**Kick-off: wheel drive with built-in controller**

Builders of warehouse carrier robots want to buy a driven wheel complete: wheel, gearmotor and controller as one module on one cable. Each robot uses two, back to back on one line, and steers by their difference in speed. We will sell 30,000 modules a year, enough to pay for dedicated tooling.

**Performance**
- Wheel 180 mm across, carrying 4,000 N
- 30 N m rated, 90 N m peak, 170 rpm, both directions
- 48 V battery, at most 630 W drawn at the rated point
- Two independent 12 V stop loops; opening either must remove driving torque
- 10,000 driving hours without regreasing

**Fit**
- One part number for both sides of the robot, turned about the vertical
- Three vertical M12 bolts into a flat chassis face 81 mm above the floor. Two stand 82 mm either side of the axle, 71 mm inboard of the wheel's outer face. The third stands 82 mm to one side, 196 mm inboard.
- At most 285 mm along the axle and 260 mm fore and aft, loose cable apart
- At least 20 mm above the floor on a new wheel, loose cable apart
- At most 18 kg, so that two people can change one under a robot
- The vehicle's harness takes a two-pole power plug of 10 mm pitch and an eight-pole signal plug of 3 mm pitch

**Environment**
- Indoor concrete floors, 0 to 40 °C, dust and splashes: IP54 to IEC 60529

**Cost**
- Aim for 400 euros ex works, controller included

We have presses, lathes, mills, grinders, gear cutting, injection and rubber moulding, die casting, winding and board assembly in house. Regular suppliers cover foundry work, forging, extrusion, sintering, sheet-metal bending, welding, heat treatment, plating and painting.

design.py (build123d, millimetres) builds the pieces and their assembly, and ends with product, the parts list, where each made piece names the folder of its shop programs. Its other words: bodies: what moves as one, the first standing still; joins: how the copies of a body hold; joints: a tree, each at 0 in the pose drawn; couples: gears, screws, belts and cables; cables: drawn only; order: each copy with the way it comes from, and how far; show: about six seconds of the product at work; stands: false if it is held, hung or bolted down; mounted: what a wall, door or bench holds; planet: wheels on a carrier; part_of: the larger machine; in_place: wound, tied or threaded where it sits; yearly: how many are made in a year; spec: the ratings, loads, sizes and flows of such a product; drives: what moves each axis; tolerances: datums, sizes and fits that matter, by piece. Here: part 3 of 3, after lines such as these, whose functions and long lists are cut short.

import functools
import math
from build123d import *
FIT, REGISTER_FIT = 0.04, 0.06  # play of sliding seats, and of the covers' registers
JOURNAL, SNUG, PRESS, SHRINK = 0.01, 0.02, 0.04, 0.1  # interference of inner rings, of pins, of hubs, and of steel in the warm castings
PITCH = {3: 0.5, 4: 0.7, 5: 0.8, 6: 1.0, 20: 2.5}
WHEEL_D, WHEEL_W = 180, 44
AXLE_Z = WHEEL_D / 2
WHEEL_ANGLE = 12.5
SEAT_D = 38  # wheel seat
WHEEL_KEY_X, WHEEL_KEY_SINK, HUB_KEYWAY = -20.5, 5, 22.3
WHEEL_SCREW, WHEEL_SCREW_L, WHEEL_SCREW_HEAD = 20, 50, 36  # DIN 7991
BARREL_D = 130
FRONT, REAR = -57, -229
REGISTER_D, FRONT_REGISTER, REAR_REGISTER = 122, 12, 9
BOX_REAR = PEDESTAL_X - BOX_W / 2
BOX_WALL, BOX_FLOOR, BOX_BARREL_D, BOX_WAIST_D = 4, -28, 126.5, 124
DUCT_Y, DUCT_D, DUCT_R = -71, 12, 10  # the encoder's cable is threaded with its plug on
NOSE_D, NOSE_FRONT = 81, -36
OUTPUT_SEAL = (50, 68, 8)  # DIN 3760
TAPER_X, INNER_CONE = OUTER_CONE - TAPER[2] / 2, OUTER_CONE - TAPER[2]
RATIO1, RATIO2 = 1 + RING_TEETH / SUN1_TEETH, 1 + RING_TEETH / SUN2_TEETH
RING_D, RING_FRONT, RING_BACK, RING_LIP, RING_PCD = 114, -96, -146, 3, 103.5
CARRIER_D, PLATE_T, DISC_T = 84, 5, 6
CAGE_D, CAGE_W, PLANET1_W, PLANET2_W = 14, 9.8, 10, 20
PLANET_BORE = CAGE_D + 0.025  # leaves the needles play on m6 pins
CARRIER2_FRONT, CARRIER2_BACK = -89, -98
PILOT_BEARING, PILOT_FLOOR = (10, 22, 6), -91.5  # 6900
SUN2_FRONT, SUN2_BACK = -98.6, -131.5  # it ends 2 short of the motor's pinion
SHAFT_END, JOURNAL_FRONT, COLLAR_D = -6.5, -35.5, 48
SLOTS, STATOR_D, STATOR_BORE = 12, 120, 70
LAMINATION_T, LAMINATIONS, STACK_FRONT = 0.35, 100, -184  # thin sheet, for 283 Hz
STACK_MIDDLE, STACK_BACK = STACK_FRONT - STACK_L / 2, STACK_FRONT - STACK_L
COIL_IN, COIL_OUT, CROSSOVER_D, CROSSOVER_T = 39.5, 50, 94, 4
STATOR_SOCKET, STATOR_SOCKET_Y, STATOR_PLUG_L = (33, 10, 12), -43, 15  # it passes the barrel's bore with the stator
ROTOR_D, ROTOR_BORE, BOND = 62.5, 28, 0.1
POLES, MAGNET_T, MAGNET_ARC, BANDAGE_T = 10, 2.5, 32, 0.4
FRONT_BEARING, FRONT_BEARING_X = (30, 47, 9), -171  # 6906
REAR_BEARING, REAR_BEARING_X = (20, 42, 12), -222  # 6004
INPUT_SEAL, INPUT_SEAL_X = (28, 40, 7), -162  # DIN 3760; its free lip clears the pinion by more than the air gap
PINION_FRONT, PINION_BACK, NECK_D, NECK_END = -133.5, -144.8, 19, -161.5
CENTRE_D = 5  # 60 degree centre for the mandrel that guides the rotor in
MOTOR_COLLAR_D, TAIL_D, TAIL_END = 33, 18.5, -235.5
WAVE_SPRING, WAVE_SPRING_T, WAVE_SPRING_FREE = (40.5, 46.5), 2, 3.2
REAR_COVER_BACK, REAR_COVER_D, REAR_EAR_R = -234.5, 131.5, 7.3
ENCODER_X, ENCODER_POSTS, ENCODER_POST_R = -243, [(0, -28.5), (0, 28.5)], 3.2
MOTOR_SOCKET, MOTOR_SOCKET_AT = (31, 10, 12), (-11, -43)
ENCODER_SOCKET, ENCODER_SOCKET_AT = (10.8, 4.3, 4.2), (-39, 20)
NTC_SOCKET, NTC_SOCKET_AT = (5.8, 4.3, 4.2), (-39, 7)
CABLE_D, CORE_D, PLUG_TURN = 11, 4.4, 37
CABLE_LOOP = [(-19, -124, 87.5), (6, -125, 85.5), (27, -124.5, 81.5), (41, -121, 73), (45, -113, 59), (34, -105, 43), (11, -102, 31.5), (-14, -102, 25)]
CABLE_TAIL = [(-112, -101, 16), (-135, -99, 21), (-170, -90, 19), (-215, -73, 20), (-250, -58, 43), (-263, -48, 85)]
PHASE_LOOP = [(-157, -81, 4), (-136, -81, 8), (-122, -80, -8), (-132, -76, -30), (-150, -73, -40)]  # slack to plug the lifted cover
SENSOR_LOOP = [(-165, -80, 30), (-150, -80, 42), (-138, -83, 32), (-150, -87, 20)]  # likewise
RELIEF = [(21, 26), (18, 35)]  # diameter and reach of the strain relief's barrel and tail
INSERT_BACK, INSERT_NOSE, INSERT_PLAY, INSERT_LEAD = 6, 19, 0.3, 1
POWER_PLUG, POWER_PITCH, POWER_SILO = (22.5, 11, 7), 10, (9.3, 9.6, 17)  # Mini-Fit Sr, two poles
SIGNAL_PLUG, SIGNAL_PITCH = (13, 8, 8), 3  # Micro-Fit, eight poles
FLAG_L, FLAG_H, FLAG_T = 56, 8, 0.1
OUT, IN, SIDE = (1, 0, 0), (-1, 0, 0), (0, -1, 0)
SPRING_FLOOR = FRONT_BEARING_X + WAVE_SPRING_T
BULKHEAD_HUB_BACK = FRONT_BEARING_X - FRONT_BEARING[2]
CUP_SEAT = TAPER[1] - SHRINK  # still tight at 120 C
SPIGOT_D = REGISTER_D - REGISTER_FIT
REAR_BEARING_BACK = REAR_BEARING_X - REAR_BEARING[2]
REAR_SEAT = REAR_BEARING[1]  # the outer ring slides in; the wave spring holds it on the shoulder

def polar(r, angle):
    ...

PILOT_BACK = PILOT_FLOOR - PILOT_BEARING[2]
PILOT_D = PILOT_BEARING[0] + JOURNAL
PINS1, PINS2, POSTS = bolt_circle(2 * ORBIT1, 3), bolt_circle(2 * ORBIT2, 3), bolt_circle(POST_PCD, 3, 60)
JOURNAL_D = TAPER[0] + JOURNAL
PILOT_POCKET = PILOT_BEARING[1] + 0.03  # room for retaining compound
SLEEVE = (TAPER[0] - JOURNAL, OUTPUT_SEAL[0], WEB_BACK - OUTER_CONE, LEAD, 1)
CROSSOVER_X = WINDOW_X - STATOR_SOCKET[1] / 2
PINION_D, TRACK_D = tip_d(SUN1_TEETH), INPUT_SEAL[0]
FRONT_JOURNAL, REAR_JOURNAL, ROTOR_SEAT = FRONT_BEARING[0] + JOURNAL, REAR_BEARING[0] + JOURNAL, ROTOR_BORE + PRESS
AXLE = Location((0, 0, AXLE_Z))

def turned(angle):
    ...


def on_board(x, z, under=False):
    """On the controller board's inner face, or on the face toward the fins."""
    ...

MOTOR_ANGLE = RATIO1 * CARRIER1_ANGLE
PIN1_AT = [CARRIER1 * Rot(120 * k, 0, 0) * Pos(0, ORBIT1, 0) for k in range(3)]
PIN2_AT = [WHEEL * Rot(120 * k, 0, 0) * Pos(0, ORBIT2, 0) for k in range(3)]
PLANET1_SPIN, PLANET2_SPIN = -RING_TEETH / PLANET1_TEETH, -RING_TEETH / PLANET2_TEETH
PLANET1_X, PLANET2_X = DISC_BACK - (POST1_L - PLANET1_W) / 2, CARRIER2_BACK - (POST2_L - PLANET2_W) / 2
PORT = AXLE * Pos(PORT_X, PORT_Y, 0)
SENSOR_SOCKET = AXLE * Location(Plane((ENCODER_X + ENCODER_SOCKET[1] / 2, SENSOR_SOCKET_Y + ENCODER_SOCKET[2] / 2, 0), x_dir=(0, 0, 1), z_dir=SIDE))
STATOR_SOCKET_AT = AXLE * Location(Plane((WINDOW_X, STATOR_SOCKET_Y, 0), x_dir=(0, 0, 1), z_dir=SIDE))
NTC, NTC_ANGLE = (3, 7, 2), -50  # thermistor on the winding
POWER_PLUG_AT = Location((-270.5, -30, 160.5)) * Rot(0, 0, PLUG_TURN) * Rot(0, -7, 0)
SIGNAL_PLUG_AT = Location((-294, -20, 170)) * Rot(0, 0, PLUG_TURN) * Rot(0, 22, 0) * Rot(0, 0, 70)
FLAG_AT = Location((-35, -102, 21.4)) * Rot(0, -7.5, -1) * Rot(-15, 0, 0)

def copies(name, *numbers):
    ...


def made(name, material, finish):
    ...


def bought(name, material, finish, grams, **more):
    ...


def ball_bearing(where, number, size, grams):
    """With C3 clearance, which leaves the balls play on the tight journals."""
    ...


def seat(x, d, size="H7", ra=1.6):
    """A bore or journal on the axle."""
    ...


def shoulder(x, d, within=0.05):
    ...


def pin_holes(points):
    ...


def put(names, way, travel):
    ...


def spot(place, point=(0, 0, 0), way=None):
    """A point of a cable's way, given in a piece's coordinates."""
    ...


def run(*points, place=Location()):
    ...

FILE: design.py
def main_cable(aside=0):
    """From the flange to the end of the jacket; a core lies aside of the middle."""
    shift = Pos(*polar(aside, PLUG_TURN))
    return [*[spot(shift * PORT, (x, 0, 0), OUT) for x in (INSERT_BACK, RELIEF[1][1] + 2)], *run(*CABLE_LOOP, place=shift),
            *[spot(shift * FLAG_AT, (-share * FLAG_L, 0, 0), IN) for share in (0, 0.5, 1)], *run(*CABLE_TAIL, place=shift), spot(shift * JACKET_END, way=UP)]


UP, DOWN, INWARD = (0, 0, 1), (0, 0, -1), (0, 1, 0)
A380, GEAR_STEEL, BEARING_STEEL, PLUG_PLASTIC = "aluminium A380", "case-hardening steel 16MnCr5", "bearing steel 100Cr6", "PA6-GF30 V0"
TAPER_NAME = "double-row tapered roller bearing JRM3939/JRM3968XD, 39 x 68 x 37, preset"
MAGNETS = copies("Rotor magnet", *range(1, POLES + 1))
STACK = copies("Stator lamination", *range(1, LAMINATIONS + 1))
OUTPUT_SCREWS, FIRST_SCREWS = copies("Output carrier screw, thread lock", 1, 2, 3), copies("First carrier screw, thread lock", 1, 2, 3)
JACKET_END = Location((-266, -37, 139)) * Rot(0, 0, PLUG_TURN) * Rot(0, -12, 0)
SIGNAL_COLOURS = ["white", "blue", "yellow", "green", "orange", "brown", "#7a4fa0"]
RATED_NM, PEAK_NM, WHEEL_RPM, WHEEL_LOAD = 30, 90, 170, 4000

product = {
    "name": "Wheel drive gearmotor with controller",
    "yearly": 30000,
    "part_of": "warehouse carrier robot",
    "stands": False,
    "mounted": ["Housing-1"],
    "pieces": {
        **made("Housing", A380, "aluminium"),
        **made("Gear cover", A380, "aluminium"),
        **made("Rear cover", A380, "aluminium"),
        **made("Controller cover", A380, "#55595e paint"),
        **made("Encoder lid", "aluminium 5052-H32", "aluminium"),
        **made("Lid gasket", "foam", "black rubber"),
        **made("Controller gasket", "rubber NBR", "black rubber"),
        **made("Stator lamination", "electrical steel M270-35A", "steel"),

        **made("Stator insulator", "PBT-GF30 V0", "black plastic"),
        **made("Motor shaft", GEAR_STEEL, "steel"),
        **made("Rotor core", "free-cutting steel 11SMnPb30", "steel"),
        **made("Magnet holder", "aluminium 6061-T6", "aluminium"),
        **made("Ring gear", "alloy steel 42CrMo4", "steel"),
        **made("First planet", GEAR_STEEL, "steel"),
        **made("Output planet", GEAR_STEEL, "steel"),
        **made("Output sun", GEAR_STEEL, "steel"),
        **made("Carrier disc", "structural steel S355", "steel"),
        **made("First carrier plate", "structural steel S355", "steel"),
        **made("Output carrier plate", "structural steel S355", "steel"),
        **made("First post", "free-cutting steel 11SMnPb30", "steel"),
        **made("Output post", "free-cutting steel 11SMnPb30", "steel"),
        **made("Output shaft", "alloy steel 42CrMo4", "steel"),
        **made("Seal sleeve", BEARING_STEEL, "steel"),
        **made("Wheel core", "cast iron", "#2e2f33 paint"),
        **made("Tread", "rubber", "#1f2a3c plastic"),
        **made("Wheel washer", "alloy steel 42CrMo4", "brass"),  # yellow zinc
        **made("Cable flange", "TPU", "black plastic"),
        **made("Controller board", "FR4", "green plastic"),
        **made("Encoder board", "FR4", "green plastic"),
        "Stator winding": bought("enamelled copper wire 1.0, class H, two in hand, wound as 12 coils of 14 turns in two parallel stars for 48 V", "copper", "copper", 300),
        "Thermistor": bought("NTC thermistor 10 k with leads", "PBT-GF30", "black plastic", 0.1),
        "Rotor magnet": bought("sintered NdFeB arc magnet N38SH, 150 C, R31.3 x 2.5 x 35, 32 degrees", "NdFeB", "nickel", 12),
        "Rotor bandage": bought("resin-impregnated glass banding tape 0.2, class H, two layers", "epoxy", "#d9c98f plastic", 6),
        "Thermal pad": bought("soft gap pad 48 x 9 x 1.5, ceramic-filled silicone, 5 W/m K", "silicone", "#8fa6c4 plastic", 2.1),
        "Encoder magnet": bought("disc magnet 8 x 2.5, magnetised across its diameter", "NdFeB", "nickel", 1),
        **ball_bearing("Front", 6906, FRONT_BEARING, 48),
        **ball_bearing("Rear", 6004, REAR_BEARING, 69),
        **ball_bearing("Pilot", 6900, PILOT_BEARING, 10),
        "Wheel bearing cup": bought(TAPER_NAME, BEARING_STEEL, "steel", 275),
        "Wheel bearing cone": bought(TAPER_NAME, BEARING_STEEL, "steel", 270),
        "Circlip": bought("internal circlip DIN 472 68 x 2.5", "spring steel", "blackened steel", 16, flexible=True),
        "Needle cage": bought("needle roller cage K 10x14x10", BEARING_STEEL, "steel", 4),
        "Thrust washer": bought("hardened thrust washer AS 1024", "spring steel", "steel", 3),
        "First planet pin": bought("hardened dowel pin ISO 8734 10 m6 x 22", BEARING_STEEL, "steel", 13),
        "Output planet pin": bought("hardened dowel pin ISO 8734 10 m6 x 36", BEARING_STEEL, "steel", 22),
        "Stator pin": bought("slotted spring pin ISO 8752 5x6", "spring steel", "blackened steel", 0.6),
        "Dowel": {"bought": "ISO2338 5x16"},
        "Wave spring": bought(f"bearing preload wave spring 46.5 x 40.5, free height {WAVE_SPRING_FREE}, 100 N at {WAVE_SPRING_T}", "spring steel", "blackened steel", 3),
        "Input seal": bought("radial shaft seal DIN 3760 28x40x7", "rubber FKM", "black rubber", 10),
        "Output seal": bought("radial shaft seal DIN 3760 50x68x8", "rubber NBR", "black rubber", 25),
        "Cover O-ring": {"bought": "ORING 115x2.5"},
        "Duct O-ring": {"bought": "ORING 13x1.5"},
        "Duct grommet": bought("slit cable grommet for a 12 mm hole", "rubber EPDM", "black rubber", 0.5),
        "Compression limiter": bought("compression limiter for M4, 6.3 x 4.3 x 9.5", "brass C360", "brass", 1.3),
        "Rotor key": bought("parallel key DIN 6885 A 8x7x25", "steel C45", "steel", 10),
        "Wheel key": bought("parallel key DIN 6885 A 10x8x22", "steel C45", "steel", 12),
        "Cover screw, thread lock": {"bought": "ISO4762 M6x16"},
        "Rear screw, thread lock": {"bought": "ISO7380 M6x16"},
        "Ring screw, thread lock": {"bought": "ISO4762 M6x60"},
        "Controller screw, thread lock": {"bought": "ISO4762 M4x12", "finish": "zinc steel"},
        "Pan screw, thread lock": {"bought": "ISO7045 M3x8"},
        "Flange screw, thread lock": {"bought": "ISO7045 M4x16", "finish": "blackened steel"},  # the compound also seals their holes
        "Output carrier screw, thread lock": {"bought": "ISO10642 M5x35"},
        "First carrier screw, thread lock": {"bought": "ISO10642 M5x22"},
        # 130 N m give the 30 kN that clamp hub, sleeve and cones, which meet nose to nose; the grey finish is zinc flake
        "Wheel screw, thread lock": bought("countersunk socket screw DIN 7991 M20x50, class 10.9", "bolt steel 23MnB4", "#62646a paint", 140, threads=[
            {"male": True, "d": WHEEL_SCREW, "pitch": PITCH[WHEEL_SCREW], "from": [0, 0, -8.5], "to": [0, 0, -WHEEL_SCREW_L]}]),
        "MOSFET": bought("MOSFET BSC040N10NS5SC, 100 V 100 A, SuperSO8 with a metal top of 1.4 K/W", "epoxy", "black plastic", 0.1),
        "Cable socket": bought("keyed board socket, 2 power contacts 40 A and 8 signal contacts, right angle", PLUG_PLASTIC, "black plastic", 8),
        "Cable insert": bought("keyed plug insert, 2 power contacts 40 A and 8 signal contacts, on its cable", PLUG_PLASTIC, "black plastic", 9),
        "Stator socket": bought("keyed socket, 3 poles 50 A and 2 signal contacts, 150 C", "PPS-GF40", "black plastic", 9),
        "Stator plug": bought("keyed plug, 3 poles 50 A and 2 signal contacts, 150 C", "PPS-GF40", "black plastic", 10),
        "Motor socket": bought("keyed board socket, 3 poles 50 A", PLUG_PLASTIC, "#e8c22a plastic", 8),
        "Motor plug": bought("keyed plug, 3 poles 50 A", PLUG_PLASTIC, "#e8c22a plastic", 8),
        "Sensor socket": bought("socket JST SM06B-GHS, 6 poles", PLUG_PLASTIC, "white plastic", 0.3),
        "Encoder socket": bought("socket JST BM06B-GHS, 6 poles", PLUG_PLASTIC, "white plastic", 0.3),
        "Encoder plug": bought("plug JST GHR-06V, 6 poles", PLUG_PLASTIC, "white plastic", 0.2),
        "Thermistor socket": bought("socket JST BM02B-GHS, 2 poles", PLUG_PLASTIC, "white plastic", 0.2),
        "Thermistor plug": bought("plug JST GHR-02V, 2 poles", PLUG_PLASTIC, "white plastic", 0.1),
        "Power plug": bought("power plug Mini-Fit Sr, 2 poles 50 A", PLUG_PLASTIC, "black plastic", 10),
        "Signal plug": bought("signal plug Micro-Fit, 8 poles", PLUG_PLASTIC, "black plastic", 2),
        "Cable tag": bought("wrap-round cable tag", "PET", "#4e4e50 plastic", 0.3),
    },
    "bodies": {
        "frame": ["Housing-1"],  # the main cable, its plugs and its tag hang free of it
        "wheel": ["Output shaft-1", "Wheel core-1", "Tread-1", "Wheel washer-1", "Wheel screw, thread lock-1", "Wheel key-1", "Seal sleeve-1", "Wheel bearing cone-1",
                  *copies("Output planet pin", 1, 2, 3), *copies("Output post", 1, 2, 3), *copies("Thrust washer", *range(1, 7)),
                  "Output carrier plate-1", *OUTPUT_SCREWS, "Pilot bearing outer ring-1"],
        "first carrier": ["Carrier disc-1", "Output sun-1", "Pilot bearing inner ring-1", *copies("First planet pin", 1, 2, 3), *copies("First post", 1, 2, 3),
                          *copies("Thrust washer", *range(7, 13)), "First carrier plate-1", *FIRST_SCREWS],
        "rotor": ["Motor shaft-1", "Rotor key-1", "Rotor core-1", *MAGNETS, "Rotor bandage-1", "Magnet holder-1", "Encoder magnet-1",
                  "Front bearing inner ring-1", "Rear bearing inner ring-1"],
        **{f"output planet {n}": [f"Output planet-{n}", *copies("Needle cage", n, n + 3)] for n in (1, 2, 3)},
        **{f"first planet {n}": [f"First planet-{n}", f"Needle cage-{n + 6}"] for n in (1, 2, 3)},
    },
    "joins": [
        *[[a, b, "glue"] for a, b in zip(STACK, STACK[1:])],  # baked bonding varnish
        *[[lamination, "Housing-1", "press"] for lamination in STACK],  # a shrink fit, bonded with high-temperature retaining compound
        ["Stator winding-1", "Stator insulator-1", "glue"], ["Stator winding-1", "Stator insulator-2", "glue"],  # impregnating varnish
        ["Stator insulator-1", STACK[0], "glue"], ["Stator insulator-2", STACK[-1], "glue"], ["Thermistor-1", "Stator winding-1", "glue"],
        ["Stator socket-1", "Stator winding-1", "solder"],  # it is laced to the ring of wires and varnished with it
        ["Stator pin-1", "Housing-1", "press"], ["Dowel-1", "Housing-1", "press"], ["Duct grommet-1", "Rear cover-1", "press"], ["Input seal-1", "Housing-1", "press"], ["Output seal-1", "Gear cover-1", "press"],
        ["Rotor core-1", "Motor shaft-1", "press"],
        # epoxy and tape cure at 120 C, so that the steel never stretches the magnets in service
        *[[magnet, other, "glue"] for magnet in MAGNETS for other in ("Rotor core-1", "Rotor bandage-1")],
        ["Magnet holder-1", "Motor shaft-1", "glue"], ["Encoder magnet-1", "Magnet holder-1", "glue"],
        ["Front bearing inner ring-1", "Motor shaft-1", "press"], ["Rear bearing inner ring-1", "Motor shaft-1", "press"],
        ["Wheel bearing cup-1", "Gear cover-1", "press"], ["Wheel bearing cone-1", "Output shaft-1", "press"],
        ["Pilot bearing outer ring-1", "Output shaft-1", "glue"],  # retaining compound; this bearing holds the first stage both ways
        ["Seal sleeve-1", "Output shaft-1", "press"], ["Output sun-1", "Carrier disc-1", "press"], ["Pilot bearing inner ring-1", "Output sun-1", "press"],
        *[[f"Output planet pin-{n}", plate, "press"] for n in (1, 2, 3) for plate in ("Output shaft-1", "Output carrier plate-1")],
        *[[f"First planet pin-{n}", plate, "press"] for n in (1, 2, 3) for plate in ("Carrier disc-1", "First carrier plate-1")],
        ["Tread-1", "Wheel core-1", "overmould"], ["Cable flange-1", "Cable insert-1", "overmould"],
        *[[limiter, "Cable flange-1", "press"] for limiter in copies("Compression limiter", 1, 2)],
        *[[part, "Controller board-1", "solder"] for part in (*copies("MOSFET", *range(1, 7)), "Cable socket-1", "Motor socket-1", "Encoder socket-1", "Thermistor socket-1")],
        ["Sensor socket-1", "Encoder board-1", "solder"], ["Thermal pad-1", "Controller cover-1", "glue"], ["Lid gasket-1", "Rear cover-1", "glue"],
        # the plugs hold by their contacts' grip, and the JST plugs by a latch as well
        ["Stator plug-1", "Stator socket-1", "press"], ["Motor plug-1", "Motor socket-1", "press"], ["Thermistor plug-1", "Thermistor socket-1", "press"],
        ["Encoder plug-1", "Sensor socket-1", "press"], ["Encoder plug-2", "Encoder socket-1", "press"],
    ],
    "joints": [
        {"name": "wheel", "type": "hinge", "on": "frame", "moves": "wheel", "at": [TAPER_X, 0, AXLE_Z], "axis": OUT},
        {"name": "first carrier", "type": "hinge", "on": "wheel", "moves": "first carrier", "at": [PILOT_FLOOR - 3, 0, AXLE_Z], "axis": OUT},
        {"name": "rotor", "type": "hinge", "on": "frame", "moves": "rotor", "at": [FRONT_BEARING_X - FRONT_BEARING[2] / 2, 0, AXLE_Z], "axis": OUT},
        *[{"name": f"output planet {n}", "type": "hinge", "on": "wheel", "moves": f"output planet {n}", "at": list((place * Pos(PLANET2_X - PLANET2_W / 2, 0, 0)).position), "axis": OUT}
          for n, place in enumerate(PIN2_AT, 1)],
        *[{"name": f"first planet {n}", "type": "hinge", "on": "first carrier", "moves": f"first planet {n}", "at": list((place * Pos(PLANET1_X - PLANET1_W / 2, 0, 0)).position), "axis": OUT}
          for n, place in enumerate(PIN1_AT, 1)],
    ],
    "couples": [
        *[{"follows": f"output planet {n}", "drive": "wheel", "ratio": PLANET2_SPIN, "between": [f"Output planet-{n}", "Ring gear-1"], "planet": True} for n in (1, 2, 3)],
        {"follows": "first carrier", "drive": "wheel", "ratio": RATIO2 - 1, "between": ["Output sun-1", "Output planet-1"], "planet": True},
        *[{"follows": f"first planet {n}", "drive": "wheel", "ratio": PLANET1_SPIN * RATIO2, "between": [f"First planet-{n}", "Ring gear-1"], "planet": True} for n in (1, 2, 3)],
        {"follows": "rotor", "drive": "wheel", "ratio": RATIO1 * RATIO2, "between": ["Motor shaft-1", "First planet-1"], "planet": True},
    ],
    "drives": [{"joint": "wheel", "by": ["Stator winding-1", "Rotor magnet-1"], "rated": RATED_NM, "peak": PEAK_NM, "speed": WHEEL_RPM * 6, "brake": False}],
    # Supply: 48 V from the vehicle, 13 A rated and 40 A peak, by the red and black cores of the main cable; fused on the controller board.
    # Rails on the controller board: 12 V 0.3 A from its step-down converter, for the gate drivers; 3.3 V 0.1 A for processor, CAN and encoder.
    # Motor: three-phase bridge of the controller board, 13 A rated and 38 A peak, by three 4 mm2 leads to the stator's socket. There is no holding brake and no fan.
    # Encoder: 3.3 V and SPI of the controller board, by three twisted pairs through the rear duct. Thermistor: an analogue input, by a two-core lead in the motor's harness.
    # Stop: the vehicle's stop button opens two 12 V loops in the main cable; one feeds the bridge's high sides, the other the processor's break input.
    # The low sides stay alive and are chopped, which brakes the wheel at peak torque into the vehicle's battery but cannot drive it.
    # If the battery is cut off or the bus passes 58 V, they only short the winding in bursts and let go at zero current: a gentler stop, whose heat stays in the motor.
    "cables": [
        {"d": CABLE_D, "finish": "black rubber", "through": main_cable()},
        *[{"d": CORE_D, "finish": f"{colour} plastic", "through": [*main_cable(side * CORE_D / 2), spot(POWER_PLUG_AT, (side * POWER_PITCH / 2, 0, 0), UP)]}
          for colour, side in (("red", 1), ("black", -1))],
        *[{"d": 1.4, "finish": f"{colour} plastic", "through": [
            spot(JACKET_END, (k % 4 * 1.4 - 3.4, 2 + k // 4 * 1.5, 0), (-0.5, 0.2, 1)),
            *run((-284 + k % 4 * 0.7, -35 + k // 4 * 2, 141 + k % 4 * 1.5), (-292 + k % 4 * 1.2, -32 + k // 4 * 2, 154 + k % 4 * 0.6)),
            spot(SIGNAL_PLUG_AT, ((k % 4 - 1.5) * SIGNAL_PITCH, (0.5 - k // 4) * SIGNAL_PITCH, 0), UP)]} for k, colour in enumerate(SIGNAL_COLOURS)],
        *[{"d": 3.4, "finish": f"{colour} plastic", "through": [
            spot(STATOR_SOCKET_AT, (7 * k - 10, 0, STATOR_SOCKET[2] + STATOR_PLUG_L), UP),
            *run(*[(x, y - 3.6 * k, z) for x, y, z in PHASE_LOOP], place=AXLE),
            spot(on_board(*MOTOR_SOCKET_AT), (POWER_PITCH * (k - 1), 0, 1.5 * MOTOR_SOCKET[2]), DOWN)]} for k, colour in enumerate(("blue", "brown", "orange"))],
        {"d": 1.6, "finish": "white plastic", "through": [
            spot(turned(NTC_ANGLE), (CROSSOVER_X + 1, -CROSSOVER_D / 2, -NTC[1] / 2), DOWN), spot(STATOR_SOCKET_AT, (STATOR_SOCKET[0] / 2, 3, 2), IN)]},
        {"d": 1.6, "finish": "white plastic", "through": [
            spot(STATOR_SOCKET_AT, (11, 0, STATOR_SOCKET[2] + STATOR_PLUG_L), UP), *run(*SENSOR_LOOP, place=AXLE),
            spot(on_board(*NTC_SOCKET_AT), (0, 0, 1.5 * NTC_SOCKET[2]), DOWN)]},
        *[{"d": 1.6, "finish": f"{colour} plastic", "through": [
            spot(SENSOR_SOCKET, (1.5 * z, 0, 1.5 * ENCODER_SOCKET[2]), UP), spot(AXLE, (ENCODER_X + 1, DUCT_Y + 7, z), SIDE), spot(AXLE, (REAR_COVER_BACK, DUCT_Y, z), OUT),
            spot(AXLE, (BOX_REAR + BOX_WALL, DUCT_Y, z), OUT), *run(*SENSOR_LOOP, place=AXLE * Pos(-12, z - 6, 0)),
            spot(on_board(*ENCODER_SOCKET_AT), (-1.5 * z, 0, 1.5 * ENCODER_SOCKET[2]), DOWN)]}
          for colour, z in (("red", -1.7), ("grey", 0), ("yellow", 1.7))],
    ],
    "order": [
        {"put": ["Housing-1"]},
        put("Dowel-1", OUT, 20),
        {"group": "stator", "steps": [
            {"put": [STACK[0]]}, *[put(lamination, IN, 5) for lamination in STACK[1:]], put("Stator insulator-1", OUT, 30), put("Stator insulator-2", IN, 30),
            {"put": ["Stator winding-1"], "in_place": "wound"}, put(["Thermistor-1", "Stator socket-1"], OUT, 15)]},
        put("@stator", IN, 80),  # into the heated barrel, the notch under the pin's hole; it trails no leads
        put("Stator pin-1", SIDE, 50),
        put("Input seal-1", IN, 80),
        {"group": "rotor", "steps": [
            {"put": ["Motor shaft-1"]}, put("Rotor key-1", (0, *polar(1, MOTOR_ANGLE)), 12), put("Rotor core-1", IN, 70),
            put(MAGNETS, IN, 55), {"put": ["Rotor bandage-1"], "in_place": "wound"},  # a comb spaces them; they are magnetised once banded
            put(["Front bearing inner ring-1", "Front bearing outer ring-1"], OUT, 50), put(["Rear bearing inner ring-1", "Rear bearing outer ring-1"], IN, 25)]},
        put("Wave spring-1", IN, 80),
        put("@rotor", IN, 110),  # between two mandrels, in the nose's centre and the tail's bore
        {"group": "rear cover", "steps": [{"put": ["Rear cover-1"]}, put("Cover O-ring-1", OUT, 12)]},
        put("Duct O-ring-1", IN, 10),
        put("@rear cover", IN, 30),
        put(copies("Rear screw, thread lock", 1, 2, 3, 4), IN, 30),
        {"group": "encoder magnet", "steps": [{"put": ["Magnet holder-1"]}, put("Encoder magnet-1", IN, 10)]},
        put("@encoder magnet", IN, 25),
        {"group": "encoder", "steps": [{"put": ["Encoder board-1"]}, put("Sensor socket-1", OUT, 10),
                                       put("Encoder plug-1", SIDE, 10)]},  # its cable's other end has been pushed through the duct
        put("@encoder", IN, 20),
        put(copies("Pan screw, thread lock", 1, 2), IN, 20),
        put("Duct grommet-1", IN, 25),
        put("Lid gasket-1", IN, 10),
        put("Encoder lid-1", IN, 10),
        put(copies("Pan screw, thread lock", 3, 4, 5, 6), IN, 20),
        {"group": "gearhead", "steps": [
            {"put": ["Gear cover-1"]},
            put(["Wheel bearing cup-1", "Wheel bearing cone-1"], OUT, 55), put("Circlip-1", OUT, 15),  # the cover is warmed for the bearing
            {"group": "output carrier", "steps": [
                {"put": ["Output shaft-1"]}, put(copies("Output planet pin", 1, 2, 3), IN, 20), put(copies("Thrust washer", 1, 2, 3), IN, 35),
                put(copies("Needle cage", 1, 2, 3), IN, 35), put(copies("Needle cage", 4, 5, 6), IN, 25), put(copies("Output planet", 1, 2, 3), IN, 35),
                put(copies("Thrust washer", 4, 5, 6), IN, 15), put(copies("Output post", 1, 2, 3), IN, 35), put("Output carrier plate-1", IN, 15), put(OUTPUT_SCREWS, IN, 45)]},
            put("@output carrier", IN, 100), put("Seal sleeve-1", OUT, 45), put("Output seal-1", OUT, 45), put("Cover O-ring-2", IN, 70),
            put("Ring gear-1", IN, 40), put(copies("Ring screw, thread lock", *range(1, 7)), IN, 70),
            {"group": "first stage", "steps": [
                {"put": ["Carrier disc-1"]}, put("Output sun-1", OUT, 15), put(["Pilot bearing inner ring-1", "Pilot bearing outer ring-1"], OUT, 15),
                put(copies("First planet pin", 1, 2, 3), IN, 15), put(copies("Thrust washer", 7, 8, 9), IN, 25), put(copies("Needle cage", 7, 8, 9), IN, 25),
                put(copies("First planet", 1, 2, 3), IN, 25), put(copies("Thrust washer", 10, 11, 12), IN, 15), put(copies("First post", 1, 2, 3), IN, 25),
                put("First carrier plate-1", IN, 15), put(FIRST_SCREWS, IN, 30)]},
            put("@first stage", IN, 70)]},
        put("@gearhead", OUT, 110),  # packed with lifetime grease
        put(copies("Cover screw, thread lock", 1, 2, 3, 4), OUT, 35),
        put("Stator plug-1", SIDE, 60),  # through the barrel's window, with the motor's harness on it
        {"group": "controller", "steps": [
            {"put": ["Controller cover-1"]}, put("Thermal pad-1", INWARD, 20),
            {"group": "board", "steps": [
                {"put": ["Controller board-1"]}, put([*copies("MOSFET", *range(1, 7)), "Cable socket-1"], SIDE, 10),
                put(["Motor socket-1", "Encoder socket-1", "Thermistor socket-1"], INWARD, 10)]},
            put("@board", INWARD, 35), put(copies("Pan screw, thread lock", 7, 8, 9, 10), INWARD, 25), put("Controller gasket-1", INWARD, 25),
            put(["Motor plug-1", "Encoder plug-2", "Thermistor plug-1"], INWARD, 25)]},  # with the cover laid open beside the pedestal, on the leads' slack
        put("@controller", SIDE, 30),
        put(copies("Controller screw, thread lock", 1, 2, 3, 4), SIDE, 40),
        {"group": "cable", "steps": [{"put": ["Cable insert-1"]}, put("Cable flange-1", OUT, 15),  # it is moulded round insert and jacket
                                     put(copies("Compression limiter", 1, 2), OUT, 15)]},
        put("@cable", OUT, 25),
        put(copies("Flange screw, thread lock", 1, 2), OUT, 40),
        put(["Power plug-1", "Signal plug-1"], UP, 30),
        put("Cable tag-1", DOWN, 10),  # it is wrapped round the jacket
        put("Wheel key-1", (0, *polar(1, WHEEL_ANGLE)), 12),
        {"group": "wheel", "steps": [{"put": ["Wheel core-1"]}, put("Tread-1", OUT, 50)]},  # it is moulded on the rim
        put("@wheel", OUT, 50),
        put("Wheel washer-1", OUT, 15),
        put("Wheel screw, thread lock-1", OUT, 60),
    ],
    "tolerances": {
        "Housing": {"general": "ISO 2768-mK", "datums": [[FRONT, 0, BARREL_D / 2 - 2], [FRONT - FRONT_REGISTER / 2, 0, REGISTER_D / 2]], "features": [
            seat(FRONT - FRONT_REGISTER / 2, REGISTER_D), seat(REAR + REAR_REGISTER / 2, REGISTER_D), seat(STACK_MIDDLE, STATOR_D, [-0.035, 0]),  # M7: tight to 105 C
            seat(FRONT_BEARING_X - 4, FRONT_BEARING[1]), seat(INPUT_SEAL_X - 3, INPUT_SEAL[1], "H8"),
            shoulder(REAR, BARREL_D - 4, 0.1), shoulder(SPRING_FLOOR, FRONT_BEARING[1] - 2, 0.1)]},
        "Gear cover": {"datums": [[FRONT, 0, BARREL_D / 2 - 2], [FRONT - 2, 0, SPIGOT_D / 2]], "features": [
            {"at": [FRONT - 2, 0, SPIGOT_D / 2], "size": "js7"}, seat(RING_FRONT - 1, RING_D), seat(INNER_CONE + 7, CUP_SEAT, "JS7"), seat(NOSE_FRONT - 4, OUTPUT_SEAL[1], "H8"),
            shoulder(INNER_CONE, CUP_SEAT - 3, 0.1), shoulder(RING_FRONT, RING_D - 2)]},
        "Rear cover": {"datums": [[REAR, 0, BARREL_D / 2 - 2], [REAR + 1.5, 0, SPIGOT_D / 2]], "features": [
            {"at": [REAR + 1.5, 0, SPIGOT_D / 2], "size": "js7"}, seat(REAR_BEARING_X - 6, REAR_SEAT), shoulder(REAR_BEARING_BACK, REAR_SEAT - 3)]},
        "Motor shaft": {"datums": [[REAR_BEARING_X, 0, REAR_JOURNAL / 2 + 2], [REAR_BEARING_X - 6, 0, REAR_JOURNAL / 2]], "features": [
            seat(REAR_BEARING_X - 6, REAR_JOURNAL, "js5", 0.4), seat(FRONT_BEARING_X - 4, FRONT_JOURNAL, "js5", 0.4), seat(INPUT_SEAL_X - 3, TRACK_D, "h8", 0.4),
            seat(STACK_MIDDLE, ROTOR_SEAT, "js6", 0.8), shoulder(BULKHEAD_HUB_BACK, MOTOR_COLLAR_D - 1, 0.1), shoulder(PINION_FRONT, 2 * CENTRE_D, 0.1)]},
        "Rotor core": {"features": [{"at": [STACK_MIDDLE, 0, ROTOR_BORE / 2], "size": "JS7"}, seat(STACK_MIDDLE, ROTOR_D, "h8")]},
        "Ring gear": {"features": [{"at": [RING_FRONT - 2, 0, (RING_D - FIT) / 2], "size": "js7"}]},
        **{planet: {"features": [{"at": [-PLANET1_W / 2, 0, PLANET_BORE / 2], "size": "JS6", "ra": 0.2}]} for planet in ("First planet", "Output planet")},
        "Output sun": {"datums": [[PILOT_BACK, 0, PILOT_D / 2 + 1], [PILOT_BACK + 3, 0, PILOT_D / 2]], "features": [
            seat(PILOT_BACK + 3, PILOT_D, "js5", 0.4), shoulder(SUN2_BACK, PILOT_D, 0.1)]},
        "Carrier disc": {"features": pin_holes((x, y, DISC_T / 2) for x, y in PINS1)},
        **{f"{stage} carrier plate": {"features": pin_holes((x, y, PLATE_T / 2) for x, y in pins)} for stage, pins in (("First", PINS1), ("Output", PINS2))},
        "Output shaft": {"datums": [[INNER_CONE, 0, COLLAR_D / 2 - 1], [INNER_CONE + 9, 0, JOURNAL_D / 2]], "features": [
            seat(INNER_CONE + 9, JOURNAL_D, "js5", 0.4), seat(WHEEL_KEY_X, SEAT_D - SNUG, "js6", 0.8), seat(PILOT_FLOOR - 3, PILOT_POCKET, "JS7"),
            shoulder(PILOT_FLOOR, PILOT_POCKET - 2), *pin_holes((CARRIER2_BACK + 4, y, z) for y, z in PINS2)]},
        "Seal sleeve": {"features": [{"at": [-SLEEVE[2] / 2, 0, SLEEVE[0] / 2], "size": "JS6"}, seat(-SLEEVE[2] / 2, SLEEVE[1], "h8", 0.4)]},
        "Wheel core": {"features": [{"at": [WHEEL_KEY_X, 0, SEAT_D / 2], "size": "H7", "ra": 1.6}]},
    },
    "show": [{"move": {"wheel": 720}, "seconds": 3, "steady": True}, {"move": {"wheel": 540}, "seconds": 1.2}, {"move": {"wheel": 0}, "seconds": 2, "steady": True}],
    "spec": {"grams": 15900, "volts": 48, "watts": 630, "ip": 54,
             "loads": [{"on": "Tread-1", "newtons": WHEEL_LOAD, "way": UP, "at": [-WHEEL_W / 2, 0, 0]}, {"joint": "wheel", "newton_metres": PEAK_NM}]},
}
